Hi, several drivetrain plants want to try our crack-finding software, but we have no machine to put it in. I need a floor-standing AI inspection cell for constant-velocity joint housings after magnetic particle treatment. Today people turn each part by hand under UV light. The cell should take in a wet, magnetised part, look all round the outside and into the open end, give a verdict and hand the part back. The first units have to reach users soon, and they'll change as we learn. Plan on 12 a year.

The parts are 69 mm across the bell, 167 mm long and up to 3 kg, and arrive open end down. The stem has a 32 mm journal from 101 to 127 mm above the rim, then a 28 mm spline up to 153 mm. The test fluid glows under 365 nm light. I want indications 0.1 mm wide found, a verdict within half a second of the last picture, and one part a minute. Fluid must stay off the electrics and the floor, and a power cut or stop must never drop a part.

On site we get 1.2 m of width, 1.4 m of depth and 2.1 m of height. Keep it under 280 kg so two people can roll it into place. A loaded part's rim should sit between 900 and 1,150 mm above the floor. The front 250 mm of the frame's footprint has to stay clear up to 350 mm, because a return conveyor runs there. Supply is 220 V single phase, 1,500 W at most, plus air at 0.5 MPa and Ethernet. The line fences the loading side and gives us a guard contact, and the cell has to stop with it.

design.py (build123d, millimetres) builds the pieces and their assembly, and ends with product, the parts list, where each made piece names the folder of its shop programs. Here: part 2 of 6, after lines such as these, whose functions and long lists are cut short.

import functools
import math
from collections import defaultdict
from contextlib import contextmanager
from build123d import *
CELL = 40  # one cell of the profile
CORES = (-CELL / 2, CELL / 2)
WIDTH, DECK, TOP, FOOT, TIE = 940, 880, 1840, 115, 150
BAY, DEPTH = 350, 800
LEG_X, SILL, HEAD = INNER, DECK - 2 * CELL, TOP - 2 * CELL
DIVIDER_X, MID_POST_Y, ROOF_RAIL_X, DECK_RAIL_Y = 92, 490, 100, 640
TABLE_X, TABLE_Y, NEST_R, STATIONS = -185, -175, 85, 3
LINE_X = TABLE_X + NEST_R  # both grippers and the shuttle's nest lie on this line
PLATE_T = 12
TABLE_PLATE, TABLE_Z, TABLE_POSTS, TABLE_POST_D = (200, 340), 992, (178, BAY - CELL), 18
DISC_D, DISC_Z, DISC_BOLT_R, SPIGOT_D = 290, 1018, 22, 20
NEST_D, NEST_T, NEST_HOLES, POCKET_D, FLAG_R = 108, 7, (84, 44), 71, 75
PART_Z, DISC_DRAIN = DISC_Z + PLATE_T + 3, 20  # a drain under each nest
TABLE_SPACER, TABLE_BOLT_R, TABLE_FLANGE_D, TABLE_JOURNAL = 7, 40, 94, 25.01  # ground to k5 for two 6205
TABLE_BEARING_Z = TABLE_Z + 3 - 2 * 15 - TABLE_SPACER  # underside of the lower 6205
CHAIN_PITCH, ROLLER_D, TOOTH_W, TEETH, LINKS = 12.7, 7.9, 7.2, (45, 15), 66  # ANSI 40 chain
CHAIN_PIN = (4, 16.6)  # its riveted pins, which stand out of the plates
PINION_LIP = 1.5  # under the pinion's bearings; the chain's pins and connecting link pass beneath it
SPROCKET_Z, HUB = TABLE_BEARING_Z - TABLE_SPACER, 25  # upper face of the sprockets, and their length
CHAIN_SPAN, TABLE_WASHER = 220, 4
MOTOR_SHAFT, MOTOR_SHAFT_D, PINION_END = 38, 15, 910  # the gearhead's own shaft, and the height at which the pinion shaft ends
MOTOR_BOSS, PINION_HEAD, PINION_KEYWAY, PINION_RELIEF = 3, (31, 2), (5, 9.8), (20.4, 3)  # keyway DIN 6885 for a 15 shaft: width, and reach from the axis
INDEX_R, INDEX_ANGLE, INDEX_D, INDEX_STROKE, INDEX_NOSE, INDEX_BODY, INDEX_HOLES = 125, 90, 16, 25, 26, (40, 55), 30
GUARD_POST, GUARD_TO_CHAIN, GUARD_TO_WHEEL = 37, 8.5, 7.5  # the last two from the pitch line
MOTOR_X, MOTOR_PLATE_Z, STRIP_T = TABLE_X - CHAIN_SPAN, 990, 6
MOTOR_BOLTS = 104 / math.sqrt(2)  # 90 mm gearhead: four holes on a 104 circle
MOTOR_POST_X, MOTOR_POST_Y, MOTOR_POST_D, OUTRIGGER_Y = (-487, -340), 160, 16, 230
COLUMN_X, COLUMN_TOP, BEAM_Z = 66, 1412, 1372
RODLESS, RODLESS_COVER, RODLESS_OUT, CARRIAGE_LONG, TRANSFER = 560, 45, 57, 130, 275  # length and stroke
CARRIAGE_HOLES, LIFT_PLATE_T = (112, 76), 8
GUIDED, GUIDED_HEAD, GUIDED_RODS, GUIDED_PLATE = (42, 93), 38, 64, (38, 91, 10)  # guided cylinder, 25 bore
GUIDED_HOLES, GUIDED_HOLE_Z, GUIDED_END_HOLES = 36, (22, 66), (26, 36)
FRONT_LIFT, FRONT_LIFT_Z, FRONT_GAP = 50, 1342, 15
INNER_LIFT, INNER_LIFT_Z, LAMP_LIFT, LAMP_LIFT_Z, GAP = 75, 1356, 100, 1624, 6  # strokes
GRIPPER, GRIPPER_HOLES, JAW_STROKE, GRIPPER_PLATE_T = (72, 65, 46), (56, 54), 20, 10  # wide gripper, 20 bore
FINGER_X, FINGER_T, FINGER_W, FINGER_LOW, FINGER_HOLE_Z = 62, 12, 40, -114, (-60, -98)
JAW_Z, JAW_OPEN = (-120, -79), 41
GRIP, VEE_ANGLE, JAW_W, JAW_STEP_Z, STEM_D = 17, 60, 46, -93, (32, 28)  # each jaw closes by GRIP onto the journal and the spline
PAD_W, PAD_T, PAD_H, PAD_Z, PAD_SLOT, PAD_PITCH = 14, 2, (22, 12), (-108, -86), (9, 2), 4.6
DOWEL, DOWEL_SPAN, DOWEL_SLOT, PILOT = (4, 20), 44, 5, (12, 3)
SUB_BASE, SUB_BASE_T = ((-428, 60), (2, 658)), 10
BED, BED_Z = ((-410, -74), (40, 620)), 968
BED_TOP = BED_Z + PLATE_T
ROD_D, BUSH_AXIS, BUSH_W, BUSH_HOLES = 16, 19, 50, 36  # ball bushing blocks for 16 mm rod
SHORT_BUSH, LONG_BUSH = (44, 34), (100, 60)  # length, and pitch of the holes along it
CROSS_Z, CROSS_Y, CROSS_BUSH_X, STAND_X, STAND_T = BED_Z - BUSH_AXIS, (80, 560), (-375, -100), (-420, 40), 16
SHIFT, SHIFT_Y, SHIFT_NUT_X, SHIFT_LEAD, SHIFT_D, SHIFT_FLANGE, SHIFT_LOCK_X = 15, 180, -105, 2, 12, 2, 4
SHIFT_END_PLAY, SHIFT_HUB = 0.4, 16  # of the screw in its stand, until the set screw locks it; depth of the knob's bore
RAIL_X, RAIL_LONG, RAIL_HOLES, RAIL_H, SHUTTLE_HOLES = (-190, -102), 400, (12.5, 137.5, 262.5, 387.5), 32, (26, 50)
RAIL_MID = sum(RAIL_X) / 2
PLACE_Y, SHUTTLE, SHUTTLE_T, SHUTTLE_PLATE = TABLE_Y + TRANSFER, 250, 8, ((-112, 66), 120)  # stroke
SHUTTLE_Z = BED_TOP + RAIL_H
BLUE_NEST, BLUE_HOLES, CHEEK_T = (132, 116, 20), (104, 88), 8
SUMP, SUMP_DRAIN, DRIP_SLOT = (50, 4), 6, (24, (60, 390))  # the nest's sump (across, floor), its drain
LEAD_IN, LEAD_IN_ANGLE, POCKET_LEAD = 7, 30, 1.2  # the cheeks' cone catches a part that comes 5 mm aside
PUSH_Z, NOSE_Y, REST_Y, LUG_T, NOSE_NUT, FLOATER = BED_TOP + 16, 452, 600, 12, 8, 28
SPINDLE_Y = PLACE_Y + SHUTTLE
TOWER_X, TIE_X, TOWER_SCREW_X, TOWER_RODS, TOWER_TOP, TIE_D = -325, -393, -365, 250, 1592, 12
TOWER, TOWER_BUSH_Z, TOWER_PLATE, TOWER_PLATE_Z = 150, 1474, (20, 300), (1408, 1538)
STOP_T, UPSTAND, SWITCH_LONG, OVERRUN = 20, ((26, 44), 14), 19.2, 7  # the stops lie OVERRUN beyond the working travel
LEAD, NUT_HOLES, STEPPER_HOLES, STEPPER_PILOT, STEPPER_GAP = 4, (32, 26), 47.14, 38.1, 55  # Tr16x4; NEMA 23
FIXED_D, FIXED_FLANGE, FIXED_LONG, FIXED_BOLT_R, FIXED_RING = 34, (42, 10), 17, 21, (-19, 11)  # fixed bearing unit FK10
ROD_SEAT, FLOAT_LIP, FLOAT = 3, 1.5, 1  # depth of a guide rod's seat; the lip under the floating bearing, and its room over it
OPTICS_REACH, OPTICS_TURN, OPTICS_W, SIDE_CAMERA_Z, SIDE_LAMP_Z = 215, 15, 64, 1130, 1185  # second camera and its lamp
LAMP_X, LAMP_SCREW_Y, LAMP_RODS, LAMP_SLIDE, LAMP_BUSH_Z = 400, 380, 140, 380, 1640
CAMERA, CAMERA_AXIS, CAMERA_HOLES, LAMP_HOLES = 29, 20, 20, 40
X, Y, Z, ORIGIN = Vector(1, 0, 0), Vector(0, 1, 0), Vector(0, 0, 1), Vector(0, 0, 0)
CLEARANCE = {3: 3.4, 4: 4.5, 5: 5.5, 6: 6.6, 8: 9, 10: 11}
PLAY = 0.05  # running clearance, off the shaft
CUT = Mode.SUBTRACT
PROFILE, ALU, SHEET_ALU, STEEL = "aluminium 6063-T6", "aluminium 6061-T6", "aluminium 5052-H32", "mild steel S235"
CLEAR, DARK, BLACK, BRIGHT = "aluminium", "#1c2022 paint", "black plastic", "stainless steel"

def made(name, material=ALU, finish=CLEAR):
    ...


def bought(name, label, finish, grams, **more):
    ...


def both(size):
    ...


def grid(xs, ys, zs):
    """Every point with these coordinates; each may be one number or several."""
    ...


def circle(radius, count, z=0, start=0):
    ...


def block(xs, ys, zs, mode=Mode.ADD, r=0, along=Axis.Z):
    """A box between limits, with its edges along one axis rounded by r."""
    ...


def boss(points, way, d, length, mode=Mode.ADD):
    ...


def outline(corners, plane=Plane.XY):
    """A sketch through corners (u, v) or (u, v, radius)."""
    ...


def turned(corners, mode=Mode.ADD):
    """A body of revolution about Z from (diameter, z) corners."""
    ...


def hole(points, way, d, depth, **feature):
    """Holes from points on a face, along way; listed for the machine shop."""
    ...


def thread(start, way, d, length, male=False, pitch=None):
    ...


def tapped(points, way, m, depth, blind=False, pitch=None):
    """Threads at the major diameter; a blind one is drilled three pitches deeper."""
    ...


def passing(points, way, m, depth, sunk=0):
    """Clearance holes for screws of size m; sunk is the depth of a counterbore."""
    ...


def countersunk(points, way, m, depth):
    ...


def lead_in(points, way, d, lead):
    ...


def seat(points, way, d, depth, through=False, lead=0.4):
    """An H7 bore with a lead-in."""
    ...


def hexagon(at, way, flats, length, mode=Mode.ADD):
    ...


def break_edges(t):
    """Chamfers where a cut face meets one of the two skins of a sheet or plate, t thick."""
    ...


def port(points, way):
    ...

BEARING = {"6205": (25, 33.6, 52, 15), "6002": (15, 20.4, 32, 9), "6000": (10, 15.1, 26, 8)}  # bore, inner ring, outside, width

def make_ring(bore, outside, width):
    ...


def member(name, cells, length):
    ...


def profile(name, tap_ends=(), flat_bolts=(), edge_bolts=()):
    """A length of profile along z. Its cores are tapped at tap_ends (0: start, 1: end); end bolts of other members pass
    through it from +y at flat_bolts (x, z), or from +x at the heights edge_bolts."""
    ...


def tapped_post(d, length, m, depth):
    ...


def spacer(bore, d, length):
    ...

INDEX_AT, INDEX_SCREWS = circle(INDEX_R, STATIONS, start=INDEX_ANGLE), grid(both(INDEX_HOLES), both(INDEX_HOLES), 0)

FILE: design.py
def bearing_housing(bearing, deep, lip, flange_d, bolt_r, m):
    """Both bearings go into one bore, down onto a lip. The flange's face is z = 0."""
    d = BEARING[bearing][2]
    with BuildPart() as part:
        turned([(d + 0.8, 0), (flange_d - 1, 0), (flange_d, -0.5), (flange_d, -8), (d + 12, -8), (d + 12, 0.5 - deep - lip), (d + 11, -deep - lip),
                (d - 6, -deep - lip), (d - 6, -deep), (d, -deep), (d, -0.4)])
        passing(circle(bolt_r, 4, start=45), -Z, m, 8)
    return part.part


@made("Table housing", ALU, DARK)
def make_table_housing():
    return bearing_housing("6205", TABLE_Z - TABLE_BEARING_Z, 4, TABLE_FLANGE_D, TABLE_BOLT_R, 6)


KEY_Z = SPROCKET_Z - HUB / 2


@made("Table spindle", "steel C45", "blackened steel")
def make_table_spindle():
    """z = 0 is the face under the disc."""
    shoulder, end = TABLE_Z + 3 - DISC_Z, SPROCKET_Z - HUB + 1 - DISC_Z
    fit = TABLE_BEARING_Z - 1 - DISC_Z
    with BuildPart() as part:
        turned([(0, 8), (SPIGOT_D - 1, 8), (SPIGOT_D - 0.03, 7.5), (SPIGOT_D - 0.03, 0), (59, 0), (60, -0.5), (60, -11), (31, -11), (31, shoulder),
                (TABLE_JOURNAL, shoulder), (TABLE_JOURNAL, fit), (24.97, fit - 0.5), (24.97, end + 0.5), (24, end), (18, end), (18, end - 2.5), (20, end - 2.5),
                (20, end - 10 - TABLE_WASHER), (18, end - 11 - TABLE_WASHER), (0, end - 11 - TABLE_WASHER)])  # M20x1
        tapped(circle(DISC_BOLT_R, 4, start=45), -Z, 6, 11)
        with BuildSketch(Plane.YZ.offset(8.5)):  # keyseat, DIN 6885 8 x 7
            with Locations((0, KEY_Z - DISC_Z)):
                SlotOverall(20, 8, rotation=90)
        extrude(amount=5, mode=CUT)
    return part.part


def parallel_key(wide, high):
    with BuildPart() as part:
        with BuildSketch(Plane.YZ):
            SlotOverall(20, wide, rotation=90)
        extrude(amount=high)
    return part.part


@bought("Key", "parallel key DIN 6885 A 8x7x20", "steel", 8)
def make_key():
    return parallel_key(8, 7)


@bought("Pinion key", "parallel key DIN 6885 A 5x5x20", "steel", 4)
def make_pinion_key():
    return parallel_key(5, 5)


@made("Table washer", "steel C45", "blackened steel")  # gives the locknut its whole face, and bears on the sprocket's hub
def make_table_washer():
    return spacer(20.2, 36, TABLE_WASHER)


@made("Table spacer", "steel C45", "blackened steel")
def make_table_spacer():
    return spacer(25.2, 31, TABLE_SPACER)


@made("Table ring")  # between the outer rings
def make_table_ring():
    return spacer(46, 51.8, TABLE_SPACER)


def locknut(m, d, face, high):
    """Its bearing face is z = 0."""
    with BuildPart() as part:
        turned([(m, 0), (face, 0), (d, 1.5), (d, high), (m, high)])
        with PolarLocations(d / 2, 4):
            Box(4, 4, 3 * high, mode=CUT)
        thread(ORIGIN, Z, m, high, pitch=1)
    return part.part


@bought("Table locknut", "bearing locknut KM4, M20x1", "blackened steel", 19)
def make_table_locknut():
    return locknut(20, 32, 26, 6)


@made("Disc", ALU, DARK)
def make_disc():
    with BuildPart() as part:
        boss(ORIGIN, Z, DISC_D, PLATE_T)
        break_edges(PLATE_T)
        seat(ORIGIN, Z, SPIGOT_D, PLATE_T, through=True)
        passing(circle(DISC_BOLT_R, 4, PLATE_T, 45), -Z, 6, PLATE_T, sunk=6.5)
        tapped([p.rotate(Axis.Z, 360 * k / STATIONS) for k in range(STATIONS) for p in grid([NEST_R + v for v in both(NEST_HOLES[0])], both(NEST_HOLES[1]), 0)], Z, 5, PLATE_T)
        tapped(circle(FLAG_R, STATIONS, start=60), Z, 6, PLATE_T)
        seat(INDEX_AT, Z, INDEX_D + 4, PLATE_T, through=True)
        hole(circle(NEST_R, STATIONS), Z, DISC_DRAIN, PLATE_T)
    return part.part


@bought("Index bush", "hardened locating bush 16 x 20 x 12", "blackened steel", 11)
def make_index_bush():
    return make_ring(INDEX_D, INDEX_D + 4.04, PLATE_T)


INDEXER = "shot pin air cylinder, 20 bore, 25 stroke, with a hardened 16 mm cone pin guided in its nose"
INDEX_PORTS, INDEX_PISTON = grid(0, INDEX_BODY[0] / 2, (-16, -44)), (-45, -35)


@bought("Index cylinder", INDEXER, DARK, 230)
def make_index_cylinder():
    """z = 0 lies under the table plate."""
    wide, long = INDEX_BODY
    with BuildPart() as part:
        block(both(wide), both(wide), (-long, 0), r=3)
        boss(ORIGIN, Z, INDEX_NOSE - PLAY, 22)
        boss(Z * 22, -Z, INDEX_D, 22 - INDEX_PISTON[0], CUT)
        boss(Z * INDEX_PISTON[0], Z, 20, INDEX_PISTON[1] - INDEX_PISTON[0] + INDEX_STROKE, CUT)
        block((wide / 2 - 4, wide / 2), both(4), (-long, 0), CUT)
        tapped(INDEX_SCREWS, -Z, 5, 10)
        port(INDEX_PORTS, -Y)
    return part.part


@bought("Index pin", INDEXER, "steel", 100)
def make_index_pin():
    """Drawn back, 2 under the disc. Its cone catches a bush that stops 5.5 (2.5 degrees) aside, and pulls the nest to within 0.1.
    The motor's brake is let off meanwhile: the cone gives 27 N m, and the free spur gearhead and chain ask 5."""
    (low, high), tip = INDEX_PISTON, DISC_Z - TABLE_Z - 2
    with BuildPart() as part:
        turned([(0, low), (20 - PLAY, low), (20 - PLAY, high), (INDEX_D - PLAY, high), (INDEX_D - PLAY, tip - 14), (5, tip), (0, tip)])
    return part.part


@made("Nest", "acetal (POM)", BLACK)
def make_nest():
    floor = PART_Z - DISC_Z - PLATE_T
    with BuildPart() as part:
        turned([(40, 0), (NEST_D, 0), (NEST_D, NEST_T - 1), (NEST_D - 2, NEST_T), (POCKET_D + 3, NEST_T), (POCKET_D, NEST_T - 1.5), (POCKET_D, floor), (40, floor)])
        passing(grid(both(NEST_HOLES[0]), both(NEST_HOLES[1]), NEST_T), -Z, 5, NEST_T)
    return part.part


@bought("Workpiece", "constant-velocity joint housing under test", "#5e6163 paint", 1500, prop=True)
def make_workpiece():
    with BuildPart() as part:
        turned([(54, 0), (68, 0), (68, 12), (66, 13), (69, 15), (69, 68), (66, 72), (55, 73), (55, 82), (47, 90), (46, 100), (32, 101), (32, 127), (28, 128),
                (28, 153), (24, 155), (24, 165), (21, 167), (0, 167), (0, 62), (40, 60), (54, 48)])
        with Locations((0, 0, 142)):
            with PolarLocations(14, 18):
                Box(2.4, 2, 22, mode=CUT)  # splines with straight flanks
    return part.part


def pitch_radius(teeth):
    return CHAIN_PITCH / 2 / math.sin(math.pi / teeth)


@functools.cache
def rollers():
    """The chain's rollers, with the large sprocket at the origin and the small one at -x."""
    large, small = map(pitch_radius, TEETH)
    lean = math.asin((large - small) / CHAIN_SPAN)
    straight, wraps = CHAIN_SPAN * math.cos(lean), (math.pi + 2 * lean, math.pi - 2 * lean)
    spans = [wraps[0] / math.tau * TEETH[0], straight / CHAIN_PITCH, wraps[1] / math.tau * TEETH[1], straight / CHAIN_PITCH]
    on_wheel = lambda x, r, a: Vector(x + r * math.cos(a), r * math.sin(a), 0)
    leave, points = wraps[0] / 2, []
    for k in range(LINKS):
        s = k * sum(spans) / LINKS
        mirrored, s = s > sum(spans) / 2, min(s, sum(spans) - s)
        if s <= spans[0] / 2:
            p = on_wheel(0, large, s * math.tau / TEETH[0])
        elif s <= spans[0] / 2 + spans[1]:
            a, b = on_wheel(0, large, leave), on_wheel(-CHAIN_SPAN, small, leave)
            p = a + (b - a) * ((s - spans[0] / 2) / spans[1])
        else:
            p = on_wheel(-CHAIN_SPAN, small, leave + (s - spans[0] / 2 - spans[1]) * math.tau / TEETH[1])
        points.append(Vector(p.X, -p.Y if mirrored else p.Y, 0))
    return points


@bought("Chain", "roller chain ANSI 40, 66 links", "#4a4b4c paint", 520, material="steel C45")
def make_chain():
    pairs = list(zip(rollers(), rollers()[1:] + rollers()[:1]))
    links = [Pos((a + b) / 2) * Rot(Z=math.degrees(math.atan2((b - a).Y, (b - a).X))) for a, b in pairs]
    with BuildPart() as part:
        boss([p - Z * 6 for p in rollers()], Z, ROLLER_D, 12)
        boss([p - Z * CHAIN_PIN[1] / 2 for p in rollers()], Z, *CHAIN_PIN)
        for some, z in ((links[::2], 4), (links[1::2], 5.6)):  # inner and outer plates
            with BuildSketch(Plane.XY.offset(z + 0.75), Plane.XY.offset(-z - 0.75)):
                with Locations(*some):
                    SlotCenterToCenter(CHAIN_PITCH, 10.4)
            extrude(amount=0.75, both=True)
    return part.part


def sprocket(teeth, bore, hub_d, key):
    """A tooth gap lies on +x; the upper face is z = 0, and the hub points down. key: width, and reach from the axis."""
    r = pitch_radius(teeth)
    with BuildPart() as part:
        with BuildSketch():
            Circle(r + 3)
            with PolarLocations(r, teeth):
                Circle(ROLLER_D / 2 + 0.08, mode=CUT)
                Polygon((-1.6, -3.7), (5, -6.6), (5, 6.6), (-1.6, 3.7), align=None, mode=CUT)
        extrude(amount=-TOOTH_W)
        boss(ORIGIN, -Z, hub_d, HUB)
        boss(ORIGIN, -Z, bore, HUB, CUT)
        block((0, key[1]), both(key[0]), (-HUB, 0), CUT)
        if teeth == TEETH[1]:
            tapped((hub_d / 2, 0, -17), -X, 6, hub_d / 2 - key[1])
    return part.part


@bought("Large sprocket", "sprocket ANSI 40, 45 teeth, bore 25 with keyway", "blackened steel", 1650)
def make_large_sprocket():
    return sprocket(TEETH[0], 25, 58, (8, 15.8))


@bought("Small sprocket", "sprocket ANSI 40, 15 teeth, bore 15 with keyway", "steel", 260)
def make_small_sprocket():
    return sprocket(TEETH[1], 15, 38, (5, 9.7))


def strip(span, length):
    with BuildPart() as part:
        block(both(30), both(length), (0, STRIP_T), r=2)
        passing(grid(0, both(span), 0), Z, 8, STRIP_T)
        passing(grid(0, both(MOTOR_POST_Y), 0), Z, 6, STRIP_T)
    return part.part


@made("Inner strip", STEEL, "blackened steel")
def make_inner_strip():
    return strip(BAY - CELL, BAY - 4)


@made("Outer strip", STEEL, "blackened steel")
def make_outer_strip():
    return strip(OUTRIGGER_Y, OUTRIGGER_Y + CELL)


@made("Motor post")
def make_motor_post():
    return tapped_post(MOTOR_POST_D, MOTOR_PLATE_Z - DECK - STRIP_T, 6, 18)


MOTOR_POST_AT = grid([x - MOTOR_X for x in MOTOR_POST_X], both(MOTOR_POST_Y), 0)
GUARD_SCREWS = grid(MOTOR_POST_X[1] - MOTOR_X, both(36), 0)


@made("Nip guard", "acetal (POM)", BLACK)
def make_nip_guard():
    """Fills the chain's loop, so that no finger is drawn in between chain and sprocket. The origin lies on the motor's shaft."""
    large, small = map(pitch_radius, TEETH)
    lean = math.asin((large - small) / CHAIN_SPAN)
    near, far = ((r - GUARD_TO_CHAIN) / math.cos(lean) for r in (small, large))
    with BuildPart() as part:
        with BuildSketch():
            Polygon((0, -near), (CHAIN_SPAN, -far), (CHAIN_SPAN, far), (0, near), align=None)
            for x, r in ((0, small), (CHAIN_SPAN, large)):
                with Locations((x, 0)):
                    Circle(r + GUARD_TO_WHEEL, mode=CUT)
            fillet(vertices().filter_by(lambda v: abs(v.Y) > 1), 1.5)
        extrude(amount=-PLATE_T)
        tapped(GUARD_SCREWS, -Z, 5, PLATE_T)
    return part.part


@made("Guard post")
def make_guard_post():
    return spacer(CLEARANCE[5], 12, GUARD_POST)


@made("Motor plate", STEEL, "blackened steel")
def make_motor_plate():
    with BuildPart() as part:
        with BuildSketch():
            with Locations((sum(MOTOR_POST_X) / 2 - MOTOR_X, 0)):
                RectangleRounded(MOTOR_POST_X[1] - MOTOR_POST_X[0] + 24, MOTOR_POST_Y + 30, 3)
            SlotCenterToCenter(8, 42, mode=CUT)
            with GridLocations(MOTOR_BOLTS, MOTOR_BOLTS, 2, 2):  # slots to tension the chain
                SlotCenterToCenter(8, CLEARANCE[6], mode=CUT)
        extrude(amount=STRIP_T)
        passing(MOTOR_POST_AT, Z, 6, STRIP_T)
        hole(GUARD_SCREWS, Z, 6, STRIP_T)
    return part.part


TABLE_MOTOR = "induction motor 220 V 60 W with spring brake on leads of its own, thermal protector and 75:1 spur gearhead, 21.5 rpm, 16 N m"
MOTOR_Z = MOTOR_PLATE_Z + STRIP_T


@bought("Table motor", TABLE_MOTOR, "#c9cacd paint", 4000)
def make_table_motor():
    with BuildPart() as part:
        block(both(90), both(90), (0, 10), r=8)
        turned([(0, -MOTOR_BOSS), (40, -MOTOR_BOSS), (40, 0), (88, 0), (88, 46), (91, 47), (91, 52), (85, 52), (85, 172), (0, 172)])
        with Locations((0, 0, 111)):
            with PolarLocations(44, 24):
                Box(6, 7, 118)
        boss(-Z * MOTOR_BOSS, Z, 15.1, 30 + MOTOR_BOSS, CUT)
        passing(grid(both(MOTOR_BOLTS), both(MOTOR_BOLTS), 10), -Z, 6, 10)
        block(both(40), (40, 62), (110, 160), r=4, along=Axis.Y)  # terminal box
    return part.part


@bought("Fan cowl", TABLE_MOTOR, "#121416 paint", 200)
def make_fan_cowl():
    with BuildPart() as part:
        turned([(94, 0), (94, 54), (91, 59), (84, 61), (0, 61), (0, 59), (83, 59), (92, 53), (92, 3), (80, 3), (80, 0)])
        with Locations((0, 0, 60)):
            with PolarLocations(26, 12):
                Box(20, 4, 6, mode=CUT)
        for p in circle(46, 3, 7, -80):
            boss(p, Vector(p.X, p.Y, 0).normalized(), 9, 4)
    return part.part


@bought("Table motor shaft", TABLE_MOTOR, "steel", 100)
def make_table_motor_shaft():
    end, d = -MOTOR_SHAFT, MOTOR_SHAFT_D - 0.02
    with BuildPart() as part:
        turned([(0, 30), (d, 30), (d, end + 0.5), (d - 1, end), (0, end)])
        block((0, 9.5), both(5), (end, end + 25))  # key 5 x 5
    return part.part


PINION_BEARINGS = 2 * BEARING["6205"][3]
PINION_TOP = MOTOR_PLATE_Z - SPROCKET_Z + PINION_HEAD[1]
PINION_COLLAR, PINION_BORE = MOTOR_PLATE_Z - SPROCKET_Z - PINION_BEARINGS, MOTOR_SHAFT - STRIP_T + PINION_HEAD[1] + 0.5
PINION_SLOT = (MOTOR_SHAFT_D / 2, -HUB / 2, 20, 3)  # radius, height, length and depth of the sprocket's keyseat


@made("Pinion housing", ALU, DARK)
def make_pinion_housing():
    """Hangs under the motor plate on the motor's bolts. Its two 6205 take the chain's pull of 520 N off the gearhead."""
    with BuildPart() as part:
        block(both(90), both(90), (-8, 0), r=8)
        boss(ORIGIN, -Z, 64, PINION_BEARINGS + PINION_LIP)
        seat(ORIGIN, -Z, BEARING["6205"][2], PINION_BEARINGS)
        hole(-Z * (PINION_BEARINGS + PINION_LIP), Z, 46, PINION_LIP)
        passing(grid(both(MOTOR_BOLTS), both(MOTOR_BOLTS), 0), -Z, 6, 8)
    return part.part


@made("Pinion shaft", "steel C45", "steel")
def make_pinion_shaft():
    """z = 0 lies on the small sprocket. It hangs by its head on the upper bearing. The gearhead's shaft and key go into its socket,
    whose keyway is slotted from inside and leaves 2.4 of wall, so that the journal is a closed ring."""
    (head, high), end, d, drill = PINION_HEAD, PINION_END - SPROCKET_Z, MOTOR_SHAFT_D - 0.02, MOTOR_SHAFT_D - 0.3
    floor, (relief, long), (wide, reach) = PINION_TOP - PINION_BORE, PINION_RELIEF, PINION_KEYWAY
    radius, z, length, depth = PINION_SLOT
    with BuildPart() as part:
        turned([(0, PINION_TOP), (head - 0.6, PINION_TOP), (head, PINION_TOP - 0.3), (head, PINION_TOP - high), (TABLE_JOURNAL, PINION_TOP - high), (TABLE_JOURNAL, PINION_COLLAR - 1),
                (24.9, PINION_COLLAR - 1.5), (24.9, 1), (23.9, 0.5), (d, 0.5), (d, end + 0.5), (d - 1, end), (0, end)])
        seat(Z * PINION_TOP, -Z, MOTOR_SHAFT_D, PINION_BORE, through=True)
        turned([(0, floor), (drill, floor), (drill, floor - 1), (0, floor - 1 - drill / 2 / math.tan(math.radians(70)))], CUT)  # the drill's point
        boss(Z * floor, Z, relief, long, CUT)  # the slotting tool runs out into this groove
        block((0, reach), both(wide), (floor + long, PINION_TOP), CUT)
        with BuildSketch(Plane.YZ.offset(radius - depth)):
            with Locations((0, z)):
                SlotOverall(length, wide, rotation=90)
        extrude(amount=depth + 1, mode=CUT)
    return part.part


@made("Pinion spacer", "steel C45", "blackened steel")  # between the lower bearing and the sprocket
def make_pinion_spacer():
    return spacer(25.2, 31, PINION_COLLAR)


@bought("Proximity switch", "inductive switch M8x1 with locknut, 24 V PNP, 2 mm on any metal", "nickel", 15)
def make_proximity_switch():
    """z = 0 lies under its locknut, which sets the gap."""
    with BuildPart() as part:
        boss(ORIGIN, -Z, 8, SWITCH_LONG)
        hexagon(ORIGIN, Z, 11, 4)
        boss(ORIGIN, Z, 7, 10)
        thread(ORIGIN, -Z, 8, SWITCH_LONG, male=True, pitch=1)
    return part.part


# ======================================================================== transfer, lifts and grippers

COLUMN_LONG = COLUMN_TOP - DECK
COLUMN_Y = (-BAY + CELL / 2, -CELL / 2)


@member("Column", 2, COLUMN_LONG)
def make_column():
    return profile("Column")


@member("Beam", 2, RODLESS)
def make_beam():
    return profile("Beam", flat_bolts=[(CELL / 2, y + BAY) for y in COLUMN_Y])


THROTTLE = "two-way throttle elbow M5 for 6 mm tube, meters in and out"


@bought("Throttle", THROTTLE, "nickel", 6)
def make_throttle():
    with BuildPart() as part:
        turned([(0, -4), (5, -4), (5, 0), (9, 0), (9, 2), (7, 2), (7, 14), (11, 14), (11, 17), (9, 18), (0, 18)])
        thread(ORIGIN, -Z, 5, 4, male=True)
    return part.part


@bought("Throttle elbow", THROTTLE, BLACK, 3, material="PBT-GF30")
def make_throttle_elbow():
    with BuildPart() as part:
        boss(Z * 2, Z, 12, 12)
        boss(Z * 8, X, 10, 20)
        boss((16, 0, 8), X, 12, 4)
        boss(ORIGIN, Z, 7, 15, CUT)
    return part.part


@bought("Reed switch", "reed switch 24 V with screw clamp for a 4 mm groove", BLACK, 0.6, material="PA6")
def make_reed_switch():
    with BuildPart() as part:
        block(both(4), both(4), both(18))
    return part.part


RODLESS_UNIT = "guided rodless air cylinder, 25 bore, 275 stroke, with shock absorbers"
RODLESS_HOLES = grid(0, (38, RODLESS - 38), CORES)
RODLESS_PORTS = [Vector(-30, 0, 32), Vector(-36, 0, 0)]
CARRIAGE_Y, RODLESS_GROOVES = TABLE_Y + BAY, (-38, -28)


@bought("Rodless cylinder", RODLESS_UNIT, "#e6e7e6 paint", 2300)
def make_rodless_cylinder():
    """Its back lies on x = 0, and it runs along y."""
    with BuildPart() as part:
        block((-48, -8), (0, RODLESS), both(60), r=3, along=Axis.Y)
        for y in (0, RODLESS - RODLESS_COVER):
            block((-55, 0), (y, y + RODLESS_COVER), both(92), r=2, along=Axis.Y)
        for x in RODLESS_GROOVES:
            block((x - 2, x + 2), (RODLESS_COVER, RODLESS - RODLESS_COVER), (26, 30), CUT)
        block((-56, 1), (-1, 1.5), (38, 39), CUT)
        boss((-28, RODLESS_COVER, -38), Y, 10, CARRIAGE_Y - CARRIAGE_LONG / 2 - RODLESS_COVER)  # shock absorber
        boss(grid((-46, -28), 0, -36), Y, 12, 3, CUT)
        for p in grid((-46, -28), 3, -36):
            hexagon(p, Y, 5, 3, CUT)
        passing([p - X * 55 for p in RODLESS_HOLES], X, 5, 55)
        port(RODLESS_PORTS, Y)
    return part.part


@bought("Rodless carriage", RODLESS_UNIT, CLEAR, 650)
def make_rodless_carriage():
    with BuildPart() as part:
        block((-RODLESS_OUT, -2), both(CARRIAGE_LONG), both(90), r=2, along=Axis.Y)
        block((-48 - PLAY, -8 + PLAY), both(CARRIAGE_LONG), both(60 + 2 * PLAY), CUT, r=3, along=Axis.Y)
        tapped(grid(-RODLESS_OUT, both(CARRIAGE_HOLES[0]), both(CARRIAGE_HOLES[1])), X, 5, 11)
    return part.part


def guided_holes(x, z=0):
    return grid(x, both(GUIDED_HOLES), [z + v for v in GUIDED_HOLE_Z])


END_HOLES, DOWEL_AT = grid(both(GUIDED_END_HOLES[0]), both(GUIDED_END_HOLES[1]), 0), grid(0, both(DOWEL_SPAN), 0)
DOWEL_IN = (DOWEL[1] - GRIPPER_PLATE_T) / 2
LIFT_PLATE_HOLES = grid(0, both(CARRIAGE_HOLES[0]), both(CARRIAGE_HOLES[1]))


@made("Lift plate")
def make_lift_plate():
    with BuildPart() as part:
        block((0, LIFT_PLATE_T), both(CARRIAGE_LONG), (FRONT_LIFT_Z - 22 - BEAM_Z, FRONT_LIFT_Z + FRONT_LIFT + GUIDED_HEAD - BEAM_Z), r=2, along=Axis.X)
        countersunk(LIFT_PLATE_HOLES, X, 5, LIFT_PLATE_T)
        tapped(guided_holes(0, FRONT_LIFT_Z - BEAM_Z), X, 5, LIFT_PLATE_T)
    return part.part


def guided_body(stroke, ports, way, hung=False):
    """Guided cylinder; z = 0 is the face that its rods leave."""
    (thick, wide), length = GUIDED, stroke + GUIDED_HEAD
    with BuildPart() as part:
        block(both(thick), both(wide), (0, length), r=2)
        for y in both(12):
            block((-thick / 2, 4 - thick / 2), (y - 2, y + 2), (0, length), CUT)
        for y in both(wide):
            block((1, 4), (y - 1.5, y + 1.5), (0, length), CUT)
        boss(grid(0, both(GUIDED_RODS), 0), Z, 16, length, CUT)
        boss(ORIGIN, Z, 12, 10, CUT)
        boss(Z * 10, Z, 25, stroke + 20, CUT)
        passing(guided_holes(-thick / 2), X, 5, thick, sunk=4)
        port(ports, -way)
        if hung:
            tapped([p + Z * length for p in END_HOLES], -Z, 5, 12)
            boss(Z * length, -Z, PILOT[0], PILOT[1] + 1, CUT)
    return part.part


def dowel_seats(z, depth):
    """A round hole that locates, and a slot in line with it that clocks; depth counts along z."""
    with BuildSketch(Plane.XY.offset(z), mode=Mode.PRIVATE) as seats:
        with Locations(DOWEL_AT[0]):
            Circle(DOWEL[0] / 2)
        with Locations(DOWEL_AT[1]):
            SlotOverall(DOWEL_SLOT, DOWEL[0], rotation=90)
    extrude(seats.sketch, depth, mode=CUT)


def guided_slide(stroke, gap):
    with BuildPart() as part:
        block(both(GUIDED_PLATE[0]), both(GUIDED_PLATE[1]), (-gap - GUIDED_PLATE[2], -gap), r=2)
        boss(grid(0, both(GUIDED_RODS), -gap), Z, 16 - PLAY, gap + stroke + GUIDED_HEAD - 1)
        boss(-Z * gap, Z, 12 - PLAY, gap + stroke + 10)
        boss(Z * (stroke + 10), Z, 25 - PLAY, 20)
        tapped([p - Z * gap for p in END_HOLES], -Z, 5, GUIDED_PLATE[2])
        dowel_seats(-gap - GUIDED_PLATE[2], DOWEL_IN + 0.3)
    return part.part


def guided(stroke):
    return f"guided air cylinder, 25 bore, {stroke} stroke"


FRONT_PORTS, INNER_PORTS, LAMP_PORTS = grid(-14, -GUIDED[1] / 2, (64, 12)), grid(GUIDED[0] / 2, -32, (98, 12)), grid(-GUIDED[0] / 2, -32, (128, 30))


@bought("Front lift", guided(FRONT_LIFT), CLEAR, 700)
def make_front_lift():
    return guided_body(FRONT_LIFT, FRONT_PORTS, -Y)


@bought("Front lift slide", guided(FRONT_LIFT), BRIGHT, 560)
def make_front_lift_slide():
    return guided_slide(FRONT_LIFT, FRONT_GAP)


@bought("Inner lift", guided(INNER_LIFT), CLEAR, 880)
def make_inner_lift():
    return guided_body(INNER_LIFT, INNER_PORTS, X, hung=True)


@bought("Inner lift slide", guided(INNER_LIFT), BRIGHT, 640)
def make_inner_lift_slide():
    return guided_slide(INNER_LIFT, GAP)


@bought("Lamp lift", guided(LAMP_LIFT), CLEAR, 1060)
def make_lamp_lift():
    return guided_body(LAMP_LIFT, LAMP_PORTS, -X)


@bought("Lamp lift slide", guided(LAMP_LIFT), BRIGHT, 730)
def make_lamp_lift_slide():
    return guided_slide(LAMP_LIFT, GAP)


GRIPPER_SCREWS = grid(both(GRIPPER_HOLES[0]), both(GRIPPER_HOLES[1]), 0)


@made("Gripper plate")
def make_gripper_plate():
    with BuildPart() as part:
        block(both(80), both(GUIDED_PLATE[1]), (0, GRIPPER_PLATE_T), r=2)
        passing(END_HOLES, Z, 5, GRIPPER_PLATE_T, sunk=5.5)
        passing([p + Z * GRIPPER_PLATE_T for p in GRIPPER_SCREWS], -Z, 5, GRIPPER_PLATE_T, sunk=5.5)
        seat(DOWEL_AT, Z, DOWEL[0], GRIPPER_PLATE_T, through=True, lead=0.3)  # two dowels line up lift, plate and gripper
    return part.part


GRIPPER_UNIT = "wide gripper air cylinder, two 20 mm pistons, with rack and pinion, 40 stroke, 74 N a finger"
GRIPPER_PORTS = grid((-15, 17), -GRIPPER[1] / 2, -11)
PISTON_AT, RACK_AT, PISTON_END = (-16, -30), (-4.2, -11), 16


@bought("Gripper body", GRIPPER_UNIT, CLEAR, 380)
def make_gripper_body():
    """z = 0 is its top; the fingers move along x."""
    long, wide, high = GRIPPER
    with BuildPart() as part:
        block(both(long), both(wide), (-high, 0), r=1.5, along=Axis.X)
        block(both(long), (-wide / 2, 4 - wide / 2), (-41, -37), CUT)
        block(both(long), (-wide / 2, 1 - wide / 2), (-22, -20), CUT)
        block(both(long), both(8), (-12, -10), CUT)
        for s in (1, -1):
            boss((-s * long / 2, s * PISTON_AT[0], PISTON_AT[1]), X * s, 10, long, CUT)
            boss((-s * PISTON_END, s * PISTON_AT[0], PISTON_AT[1]), X * s, 20, 2 * PISTON_END, CUT)
            boss((-s * long / 2, s * RACK_AT[0], RACK_AT[1]), X * s, 8, long, CUT)
        tapped(GRIPPER_SCREWS, -Z, 5, 10)
        dowel_seats(0, -DOWEL_IN)
        port(GRIPPER_PORTS, Y)
    return part.part


@bought("Gripper slide", GRIPPER_UNIT, CLEAR, 190)
def make_gripper_slide():
    """The +x finger, open."""
    inner = GRIPPER[0] / 2 + JAW_STROKE + 2
    with BuildPart() as part:
        block((inner, inner + 20), both(56), (-GRIPPER[2], -0.5), r=1.5, along=Axis.X)
        block((inner, FINGER_X), both(FINGER_W), (-68, -GRIPPER[2]))
        block((FINGER_X - 10, FINGER_X), both(FINGER_W), (-68, -GRIPPER[2] - 1))
        boss((inner, *PISTON_AT), -X, 10 - PLAY, inner + 14)
        boss((PISTON_END, *PISTON_AT), -X, 20 - PLAY, 2 * PISTON_END - JAW_STROKE)
        boss((inner, *RACK_AT), -X, 8 - PLAY, inner + 14)
        tapped(grid(FINGER_X, both(20), FINGER_HOLE_Z[0]), -X, 5, 10)
    return part.part


@made("Finger")
def make_finger():
    with BuildPart() as part:
        block((0, FINGER_T), both(FINGER_W), (FINGER_LOW, -GRIPPER[2]), r=2, along=Axis.X)
        passing(grid(FINGER_T, both(20), FINGER_HOLE_Z), -X, 5, FINGER_T)
    return part.part


VEE_HALF, JAW_LEVELS = math.radians(VEE_ANGLE / 2), ((JAW_Z[0], JAW_STEP_Z), (JAW_STEP_Z, JAW_Z[1]))
VEES = [(d / 2 + PAD_T) / math.sin(VEE_HALF) - JAW_OPEN / 2 + GRIP for d in STEM_D]  # depth of each vee's apex


@made("Jaw")
def make_jaw():
    """Its stepped vee centres the stem on journal and spline; x = 0 lies on the finger. Both jaws are screwed tight while they hold a master part."""
    front, side = JAW_OPEN / 2 - FINGER_X, JAW_W / 2
    with BuildPart() as part:
        for depth, (low, high) in zip(VEES, JAW_LEVELS):
            mouth = depth * math.tan(VEE_HALF)
            extrude(outline([(0, side), (front, side, 1.5), (front, mouth), (front + depth, 0, 8), (front, -mouth), (front, -side, 1.5), (0, -side)], Plane.XY.offset(low)), high - low, dir=Z)
        tapped(grid(0, both(20), FINGER_HOLE_Z[1]), -X, 5, 15, blind=True)
    return part.part


def slotted_pad(high):
    """The slots drain the test fluid. In the 60 degree vee four flanks press with 74 N each; at a wet friction of 0.2 they hold 59 N, twice the payload."""
    with BuildPart() as part:
        with BuildSketch():
            RectangleRounded(PAD_W, high, 1)
            with GridLocations(0, PAD_PITCH, 1, int(high // PAD_PITCH)):
                SlotOverall(*PAD_SLOT, mode=CUT)
        extrude(amount=PAD_T)
    return part.part

@made("Jaw pad", "rubber NBR", "black rubber")
def make_jaw_pad():
    return slotted_pad(PAD_H[0])


@made("Spline pad", "rubber NBR", "black rubber")
def make_spline_pad():
    return slotted_pad(PAD_H[1])


# ======================================================================== bed and shuttle

STAND_AT = grid(STAND_X, CROSS_Y, 0) + [Vector(STAND_X[1], SHIFT_Y, 0)]
STAND_HOLES, STAND_H = grid(0, both(30), 0), CROSS_Z - DECK - SUB_BASE_T
SUB_BASE_SCREWS = grid((-360, -190, -20), (CELL / 2, DECK_RAIL_Y), 0)


@made("Sub-base")
def make_sub_base():
    with BuildPart() as part:
        block(*SUB_BASE, (0, SUB_BASE_T), r=4)
        block((TOWER_SCREW_X - 50, TOWER_SCREW_X + 50), (SPINDLE_Y - 60, SPINDLE_Y + 60), (0, SUB_BASE_T), CUT, r=10)  # the tower's motor hangs through
        wide, run = DRIP_SLOT
        block([LINE_X + BLUE_NEST[0] / 2 + v for v in both(wide)], run, (0, SUB_BASE_T), CUT, r=10)  # the shuttle's nest drains through it
        passing(SUB_BASE_SCREWS, Z, 8, SUB_BASE_T)
        countersunk([at + p for at in STAND_AT for p in STAND_HOLES], Z, 6, SUB_BASE_T)
    return part.part


def stand(bore, m, x):
    with BuildPart() as part:
        extrude(outline([(-25, 0), (25, 0), (25, 22, 2), (15, STAND_H + 16, 5), (-15, STAND_H + 16, 5), (-25, 22, 2)], Plane.YZ), STAND_T / 2, both=True)
        seat((STAND_T / 2, 0, STAND_H), -X, bore, STAND_T, through=True)
        tapped(STAND_HOLES, Z, 6, 13, blind=True)
        tapped((x, 0, STAND_H + 16), -Z, m, 16 - bore / 2 + 1)
    return part.part


@made("Rod stand")
def make_rod_stand():
    return stand(ROD_D, 6, 0)


@made("Screw stand")
def make_screw_stand():
    """Its set screw locks the bed, once the shuttle's nest has been lined up with the transfer."""
    return stand(12, 5, SHIFT_LOCK_X)


@bought("Shift bush", "flanged sintered bronze bush 8 x 12 x 10, flange 16 x 2", "bronze", 6)
def make_shift_bush():
    with BuildPart() as part:
        turned([(8, -SHIFT_FLANGE), (16, -SHIFT_FLANGE), (16, 0), (12.04, 0), (12.04, 8), (8, 8)])
    return part.part


def shaft(d, length, m=0):
    """Ground h6 shafting, cut to length."""
    with BuildPart() as part:
        turned([(0, 0), (d - 1.02, 0), (d - 0.02, 0.5), (d - 0.02, length - 0.5), (d - 1.02, length), (0, length)])
        if m:
            tapped(ORIGIN, Z, m, 2 * m + 4, blind=True)
            tapped(Z * length, -Z, m, 2 * m + 4, blind=True)
    return part.part


SHAFTING = ("hardened shaft steel", "chrome")


@made("Cross rod", *SHAFTING)
def make_cross_rod():
    return shaft(ROD_D, STAND_X[1] - STAND_X[0] + STAND_T)


def bush_holes(size):
    return grid(BUSH_AXIS, both(BUSH_HOLES), both(size[1]))


def bush_block(size):
    """The rod runs along z; the mounting face looks toward +x. The ball bushings inside are not drawn."""
    half = [(BUSH_AXIS, BUSH_W / 2), (5, BUSH_W / 2), (4, BUSH_W / 2 - 1), (-12, BUSH_W / 2 - 1), (-BUSH_AXIS, 13)]
    with BuildPart() as part:
        extrude(outline(half + [(u, -v) for u, v in half[::-1]]), size[0] / 2, both=True)
        boss(-Z * size[0] / 2, Z, ROD_D + 0.02, size[0], CUT)
        for s in (1, -1):
            boss(Z * s * size[0] / 2, -Z * s, 28, 2, CUT)
            boss((-7, s * (BUSH_W / 2 - 1), 0), -Y * s, 6, 1.5, CUT)
        tapped(bush_holes(size), -X, 5, 12)
    return part.part


@bought("Short bush block", "linear ball bushing block SC16UU", CLEAR, 190)
def make_short_bush_block():
    return bush_block(SHORT_BUSH)


@bought("Long bush block", "long linear ball bushing block 50 x 100 for 16 mm rod, with an LM16UU in each end", CLEAR, 400)
def make_long_bush_block():
    """The tower's 16 N m a block, over the 59 between its two bushings, puts 270 N on each; they are rated 775 N running and 1180 N at rest."""
    return bush_block(LONG_BUSH)


NUT_SCREWS = grid(BUSH_AXIS, both(NUT_HOLES[0]), both(NUT_HOLES[1]))


def lead_nut(d):
    """Bronze nut in a block, laid out like a bushing block."""
    with BuildPart() as part:
        block((-17, BUSH_AXIS), both(44), both(40), r=3)
        boss(-Z * 20, Z, d + 0.1, 40, CUT)
        tapped(NUT_SCREWS, -X, 5, 13)
    return part.part


SHIFT_UNIT = "lead screw Tr12x2 with nut block, end machined, self-locking"


@bought("Shift nut", SHIFT_UNIT, "brass", 220)
def make_shift_nut():
    return lead_nut(SHIFT_D)


@bought("Shift screw", SHIFT_UNIT, "steel", 150)
def make_shift_screw():
    """z = 0 is the middle of its stand. The journal lies under the thread's root of 9.5."""
    end, side = SHIFT_NUT_X - STAND_X[1] - 20 - SHIFT, (STAND_T + SHIFT_END_PLAY) / 2
    with BuildPart() as part:
        turned([(0, end), (SHIFT_D, end), (SHIFT_D, -side - SHIFT_FLANGE), (8 - PLAY, -side - SHIFT_FLANGE), (8 - PLAY, side + SHIFT_HUB), (0, side + SHIFT_HUB)])
    return part.part


def lobed_grip(d, z0, z1):
    with BuildSketch(Plane.XY.offset(z0), mode=Mode.PRIVATE) as face:
        Circle(d / 2)
        with PolarLocations(d / 2 + 4, 8):
            Circle(6, mode=CUT)
    extrude(face.sketch, z1 - z0)


@bought("Shift knob", "hand knob 36 with steel hub, bore 8", BLACK, 35)
def make_shift_knob():
    with BuildPart() as part:
        boss(ORIGIN, Z, 18, 12)
        lobed_grip(36, 10, 22)
        boss(ORIGIN, Z, 8, SHIFT_HUB, CUT)
        tapped((9, 0, 5), -X, 4, 5.5)
    return part.part


@bought("Stop collar", "shaft collar 16 x 32 x 12, tapped M6", "blackened steel", 55)
def make_stop_collar():
    with BuildPart() as part:
        turned([(ROD_D, 0), (32, 0), (32, 12), (ROD_D, 12)])
        tapped((16, 0, 6), -X, 6, 9)
    return part.part


TOWER_Y = tuple(SPINDLE_Y + v for v in both(TOWER_RODS))
STEPPER_SCREWS = grid(both(STEPPER_HOLES), both(STEPPER_HOLES), 0)
BED_BUSH_SCREWS = [Vector(x, y, 0) + p for x in CROSS_BUSH_X for y in CROSS_Y for p in grid(both(SHORT_BUSH[1]), both(BUSH_HOLES), 0)]
BED_NUT_SCREWS = [Vector(SHIFT_NUT_X, SHIFT_Y, 0) + p for p in grid(both(NUT_HOLES[1]), both(NUT_HOLES[0]), 0)]
RAIL_SCREWS = grid(both(22), RAIL_HOLES, 0)
NOSE_SCREWS = grid([RAIL_MID + v for v in both(34)], (NOSE_Y + LUG_T / 2, REST_Y + LUG_T / 2), 0)
OPTICS_AT = Pos(LINE_X, SPINDLE_Y, 0) * Rot(Z=-OPTICS_TURN) * Pos(-OPTICS_REACH, CAMERA_AXIS, BED_TOP)  # aimed at the spindle, with its plugs clear of the lead screw
OPTICS_SCREWS = [(OPTICS_AT * Pos(p)).position for p in grid(both(40), PLATE_T / 2, -BED_TOP)]
FIXED_SCREWS = circle(FIXED_BOLT_R, 4, start=45)


def drive_holes(x, y):
    """For a lead screw's fixed bearing and stepper, in a plate that stands on z = 0."""
    at = Vector(x, y, PLATE_T)
    seat(at, -Z, FIXED_D, PLATE_T)
    tapped([at + p for p in FIXED_SCREWS], -Z, 4, PLATE_T)
    tapped([at + p for p in STEPPER_SCREWS], -Z, 5, PLATE_T)


def rod_seats(points, way):
    """They set the guide rods' spacing."""
    passing(points, way, 8, PLATE_T)
    lead_in(hole(points, way, ROD_D + 0.02, ROD_SEAT, flat=True, lead=0.4), way, ROD_D + 0.02, 0.4)


@made("Bed")
def make_bed():
    top = Z * PLATE_T
    with BuildPart() as part:
        block(*BED, (0, PLATE_T), r=3)
        passing([p + top for p in BED_BUSH_SCREWS + BED_NUT_SCREWS], -Z, 5, PLATE_T, sunk=6)
        tapped([p + Vector(x, BED[1][0], PLATE_T) for x in RAIL_X for p in RAIL_SCREWS], -Z, 4, PLATE_T)
        rod_seats(grid(TOWER_X, TOWER_Y, PLATE_T), -Z)
        passing(grid(TIE_X, TOWER_Y, PLATE_T) + [p + top for p in OPTICS_SCREWS], -Z, 6, PLATE_T)
        passing([p + top for p in NOSE_SCREWS], -Z, 5, PLATE_T)
        drive_holes(TOWER_SCREW_X, SPINDLE_Y)
    return part.part


RAIL_UNIT, RAIL_AXIS = "supported round rail 12 x 400 with long open ball bushing block", 19


@bought("Shuttle rail", RAIL_UNIT, BRIGHT, 600)
def make_shuttle_rail():
    half = [(15, 0), (15, 4), (5, 4), (2.5, 14)]
    with BuildPart() as part:
        extrude(outline(half + [(-u, v) for u, v in half[::-1]], Plane.XZ), RAIL_LONG, dir=Y)
        boss(Z * RAIL_AXIS, Y, 12, RAIL_LONG)
        passing([p + Z * 4 for p in RAIL_SCREWS], -Z, 4, 4)
    return part.part


SHUTTLE_SCREWS = grid(both(SHUTTLE_HOLES[0]), both(SHUTTLE_HOLES[1]), 0)


@bought("Shuttle block", RAIL_UNIT, CLEAR, 170)
def make_shuttle_block():
    with BuildPart() as part:
        block(both(38), both(78), (10, RAIL_H))
        boss((0, -39, RAIL_AXIS), Y, 12 + PLAY, 78, CUT)
        block(both(8.4), both(78), (10, RAIL_AXIS), CUT)
        tapped([p + Z * RAIL_H for p in SHUTTLE_SCREWS], -Z, 5, 10)
    return part.part


BLUE_SCREWS = grid(both(BLUE_HOLES[0]), both(BLUE_HOLES[1]), 0)
LUG_AT = Vector(RAIL_MID - LINE_X, (SHUTTLE_PLATE[1] - LUG_T) / 2, 0)
LUG_SCREWS = grid(both(22), 0, 0)


@made("Shuttle plate")
def make_shuttle_plate():
    """The origin lies under the middle of the nest."""
    top = Z * SHUTTLE_T
    with BuildPart() as part:
        block(SHUTTLE_PLATE[0], both(SHUTTLE_PLATE[1]), (0, SHUTTLE_T), r=3)
        countersunk([p + top + X * (x - LINE_X) for x in RAIL_X for p in SHUTTLE_SCREWS] + [p + top + LUG_AT for p in LUG_SCREWS], -Z, 5, SHUTTLE_T)
        tapped([p + top for p in BLUE_SCREWS], -Z, 5, SHUTTLE_T)
    return part.part


@made("Shuttle nest", "acetal (POM)", "#27548f plastic")
def make_shuttle_nest():
    """The part's rim stands on a ledge. The fluid runs off it into a sump, and out at the side that overhangs the bed."""
    high, (sump, floor) = BLUE_NEST[2], SUMP
    with BuildPart() as part:
        block(both(BLUE_NEST[0]), both(BLUE_NEST[1]), (0, high), r=3)
        lead_in(hole(Z * high, -Z, POCKET_D, SHUTTLE_Z + SHUTTLE_T + high - PART_Z, flat=True, lead=POCKET_LEAD), -Z, POCKET_D, POCKET_LEAD)
        hole(Z * high, -Z, sump, high - floor, flat=True)
        hole((BLUE_NEST[0] / 2, 0, floor + SUMP_DRAIN / 2), -X, SUMP_DRAIN, (BLUE_NEST[0] - sump) / 2 + 1)
        passing([p + Z * high for p in BLUE_SCREWS], -Z, 5, high)
    return part.part


@made("Nest cheek")
def make_nest_cheek():
    edge, half = BLUE_NEST[0] / 2, BLUE_NEST[1] / 2
    with BuildPart() as part:
        with BuildSketch():
            add(outline([(22, -half, 2), (edge, -half, 3), (edge, half, 3), (22, half, 2)]))
            Circle(POCKET_D / 2, mode=CUT)
        extrude(amount=CHEEK_T)
        passing([p + Z * CHEEK_T for p in BLUE_SCREWS if p.X > 0], -Z, 5, CHEEK_T)
        turned([(0, CHEEK_T), (POCKET_D + 2 * LEAD_IN * math.tan(math.radians(LEAD_IN_ANGLE)), CHEEK_T), (POCKET_D, CHEEK_T - LEAD_IN), (0, CHEEK_T - LEAD_IN)], CUT)
    return part.part


@made("Shuttle lug")
def make_shuttle_lug():
    with BuildPart() as part:
        block(both(34), both(LUG_T), (PUSH_Z - SHUTTLE_Z - 11, 0), r=2, along=Axis.Y)
        tapped((0, LUG_T / 2, PUSH_Z - SHUTTLE_Z), -Y, 8, LUG_T)
        tapped(LUG_SCREWS, -Z, 5, 10, blind=True)
    return part.part


@made("Nose bracket")
def make_nose_bracket():
    with BuildPart() as part:
        block(both(46), (0, LUG_T), (0, 34), r=2, along=Axis.Y)
        hole((0, LUG_T, PUSH_Z - BED_TOP), -Y, 20.2, LUG_T)
        tapped(grid(both(34), LUG_T / 2, 0), Z, 5, 10, blind=True)
    return part.part


@made("Barrel rest")
def make_barrel_rest():
    """Carries the overhanging barrel of the shuttle's cylinder."""
    high = PUSH_Z - BED_TOP
    with BuildPart() as part:
        block(both(46), (0, LUG_T), (0, high), r=2, along=Axis.Y)
        boss(Z * high, Y, 22 + 2 * PLAY, LUG_T, CUT)
        tapped(grid(both(34), LUG_T / 2, 0), Z, 5, 10, blind=True)
    return part.part


PUSHER, PUSHER_LONG = "round air cylinder, 20 bore, 250 stroke, M20x1.5 nose", SHUTTLE + 52
PUSHER_PORTS = grid(0, 14, (10, PUSHER_LONG - 10))


def switch_rail(y, z0, z1):
    block(both(8), (y - 3, y + 5), (z0, z1))
    block(both(4), (y + 1, y + 5), (z0, z1), CUT)


@bought("Shuttle cylinder", PUSHER, BRIGHT, 260)
def make_shuttle_cylinder():
    """z = 0 is the shoulder of its nose."""
    with BuildPart() as part:
        turned([(8, -LUG_T - NOSE_NUT), (20, -LUG_T - NOSE_NUT), (20, 0), (29, 0), (29, 20), (22, 20), (22, PUSHER_LONG - 20), (29, PUSHER_LONG - 20), (29, PUSHER_LONG), (0, PUSHER_LONG),
                (0, SHUTTLE + 32), (20, SHUTTLE + 32), (20, 20), (8, 20)])
        block(both(30), (14, 16), (0, PUSHER_LONG), CUT)
        switch_rail(13.2, 22, PUSHER_LONG - 22)
        port(PUSHER_PORTS, -Y)
        thread(ORIGIN, -Z, 20, LUG_T + NOSE_NUT, male=True, pitch=1.5)
    return part.part


@bought("Shuttle rod", PUSHER, "chrome", 150)
def make_shuttle_rod():
    lug = PLACE_Y + SHUTTLE_PLATE[1] / 2 + FLOATER - NOSE_Y - LUG_T
    with BuildPart() as part:
        turned([(0, lug - LUG_T + 1), (8, lug - LUG_T + 1), (8, lug + 1), (8 - PLAY, lug + 1), (8 - PLAY, 20), (20 - PLAY, 20), (20 - PLAY, 32), (0, 32)])
        hexagon(Z * lug, Z, 13, 5)
        thread(Z * lug, -Z, 8, LUG_T - 1, male=True)
    return part.part


@bought("Nose nut", "cylinder mounting nut M20x1.5, 26 across flats", "zinc steel", 17)  # holds the barrel with its ports up
def make_nose_nut():
    with BuildPart() as part:
        hexagon(ORIGIN, Z, 26, NOSE_NUT)
        tapped(ORIGIN, Z, 20, NOSE_NUT, pitch=1.5)
    return part.part


@bought("Floating joint", "floating joint M8 for a piston rod, 0.5 mm and 5 degrees", "zinc steel", 50)  # drawn as one piece
def make_floating_joint():
    """z = 0 lies on the lug."""
    with BuildPart() as part:
        turned([(0, 1 - LUG_T), (8, 1 - LUG_T), (8, 4), (21, 4), (21, FLOATER - 8), (14, FLOATER - 6), (14, FLOATER), (0, FLOATER)])
        hexagon(ORIGIN, Z, 13, 4)
        tapped(Z * FLOATER, -Z, 8, LUG_T + 1)
        thread(ORIGIN, -Z, 8, LUG_T - 1, male=True)
    return part.part


# ======================================================================== screw slides: tower and lamp

@made("Tower rod", *SHAFTING)
def make_tower_rod():
    return shaft(ROD_D, TOWER_TOP - BED_TOP + 2 * ROD_SEAT, 8)


@made("Tie rod", *SHAFTING)
def make_tie_rod():
    return shaft(TIE_D, TOWER_TOP - BED_TOP, 6)


LAMP_ROD_Z, LAMP_Y = (DECK + PLATE_T, HEAD - PLATE_T), tuple(LAMP_SCREW_Y + v for v in both(LAMP_RODS))


@made("Lamp rod", *SHAFTING)
def make_lamp_rod():
    return shaft(ROD_D, LAMP_ROD_Z[1] - LAMP_ROD_Z[0] + 2 * ROD_SEAT, 8)


def lead_screw(length, far_end):
    """Tr16x4; z = 0 is the face of its plate. The ends lie under the root of 11.5: 10 for the bearings, M10x1 for the locknut, 8 for the coupling."""
    # the flanks are drawn plain
    nut, shoulder = FIXED_RING
    with BuildPart() as part:
        turned([(0, nut - 24), (7, nut - 24), (8, nut - 23.5), (8, nut - 10), (10, nut - 10), (10, shoulder), (16, shoulder), (16, length), *[(d, length + z) for d, z in far_end]])
        thread(Z * (nut + 2), -Z, 10, 12, male=True, pitch=1)
    return part.part


TOWER_UNIT, LAMP_UNIT = (f"lead screw Tr16x4 x {length} with bronze nut in a black block, ends machined, self-locking" for length in (570, 910))


@bought("Tower screw", TOWER_UNIT, "steel", 660)
def make_tower_screw():
    """It ends free, just over its nut and under the path of the tilted motor. It whirls at 1900 rpm, and runs at 750."""
    return lead_screw(TOWER_BUSH_Z + OVERRUN + 24 - BED_TOP, [(13, 1.5), (0, 1.5)])


@bought("Tower nut", TOWER_UNIT, DARK, 220)
def make_tower_nut():
    return lead_nut(16)


@bought("Lamp screw", LAMP_UNIT, "blackened steel", 1100)
def make_lamp_screw():
    """Its upper bearing floats in the top plate. It whirls at 3000 rpm, and runs at 1500."""
    return lead_screw(LAMP_ROD_Z[1] + FLOAT_LIP + FLOAT - 4 - LAMP_ROD_Z[0], [(11.5, 0), (11.5, 4), (10.01, 4), (10.01, 12), (9, 12.5), (0, 12.5)])


FIXED_UNIT = "fixed bearing unit FK10, two angular contact ball bearings with collars"


@bought("Fixed bearing", FIXED_UNIT, "blackened steel", 170)
def make_fixed_bearing():
    wide, high = FIXED_FLANGE
    with BuildPart() as part:
        block(both(wide), both(wide), (0, high), r=6)
        boss(ORIGIN, -Z, FIXED_D - 0.02, FIXED_LONG)
        boss(Z * high, -Z, 16.4, high + FIXED_LONG, CUT)
        boss(-Z * 12.05, Z, 20.1, 16.1, CUT)
        passing(FIXED_SCREWS, Z, 4, high)
    return part.part


@bought("Fixed bearing ring", FIXED_UNIT, "steel", 30)
def make_fixed_bearing_ring():
    low, high = FIXED_RING
    with BuildPart() as part:
        turned([(10, low), (16, low), (16, -12), (20, -12), (20, 4), (16, 4), (16, high), (10, high)])
    return part.part


@bought("Screw locknut", "bearing locknut M10x1, 16 across flats", "blackened steel", 9)
def make_screw_locknut():
    with BuildPart() as part:
        hexagon(ORIGIN, Z, 16, 8)
        tapped(ORIGIN, Z, 10, 8, pitch=1)
    return part.part


@bought("Lamp nut", LAMP_UNIT, DARK, 220)
def make_lamp_nut():
    return lead_nut(16)


STEPPER = "stepper motor NEMA 23, 1.2 N m, 2.8 A"


@bought("Stepper", STEPPER, DARK, 720)
def make_stepper():
    with BuildPart() as part:
        block(both(57), both(57), (-56, 0), r=4)
        with Locations((0, 0, -31)):
            with GridLocations(53, 53, 2, 2):
                Box(16, 16, 52, mode=CUT)
        boss(ORIGIN, Z, STEPPER_PILOT - 0.02, 1.6)
        boss(Z * 2, -Z, 8 + PLAY, 42, CUT)
        passing(STEPPER_SCREWS, -Z, 5, 5)
        block(both(16), (28, 34), (-52, -42))  # socket
    return part.part


@bought("Stepper shaft", STEPPER, "steel", 24)
def make_stepper_shaft():
    with BuildPart() as part:
        turned([(0, -40), (8, -40), (8, 21.5), (7, 22), (0, 22)])
    return part.part


@made("Stepper mount")
def make_stepper_mount():
    """Centres the stepper's pilot on the fixed bearing. A key reaches the coupling through its side."""
    with BuildPart() as part:
        block(both(58), both(58), (0, STEPPER_GAP), r=3)
        seat(ORIGIN, Z, FIXED_D, STEPPER_GAP)
        seat(ORIGIN, Z, STEPPER_PILOT, 2)
        lead_in(hole(Z * STEPPER_GAP, -Z, FIXED_D, 0.4, lead=0.4), -Z, FIXED_D, 0.4)
        passing(STEPPER_SCREWS, Z, 5, STEPPER_GAP)
        hole(grid(0, -29, (14, 32)), Y, 12, 16)
    return part.part
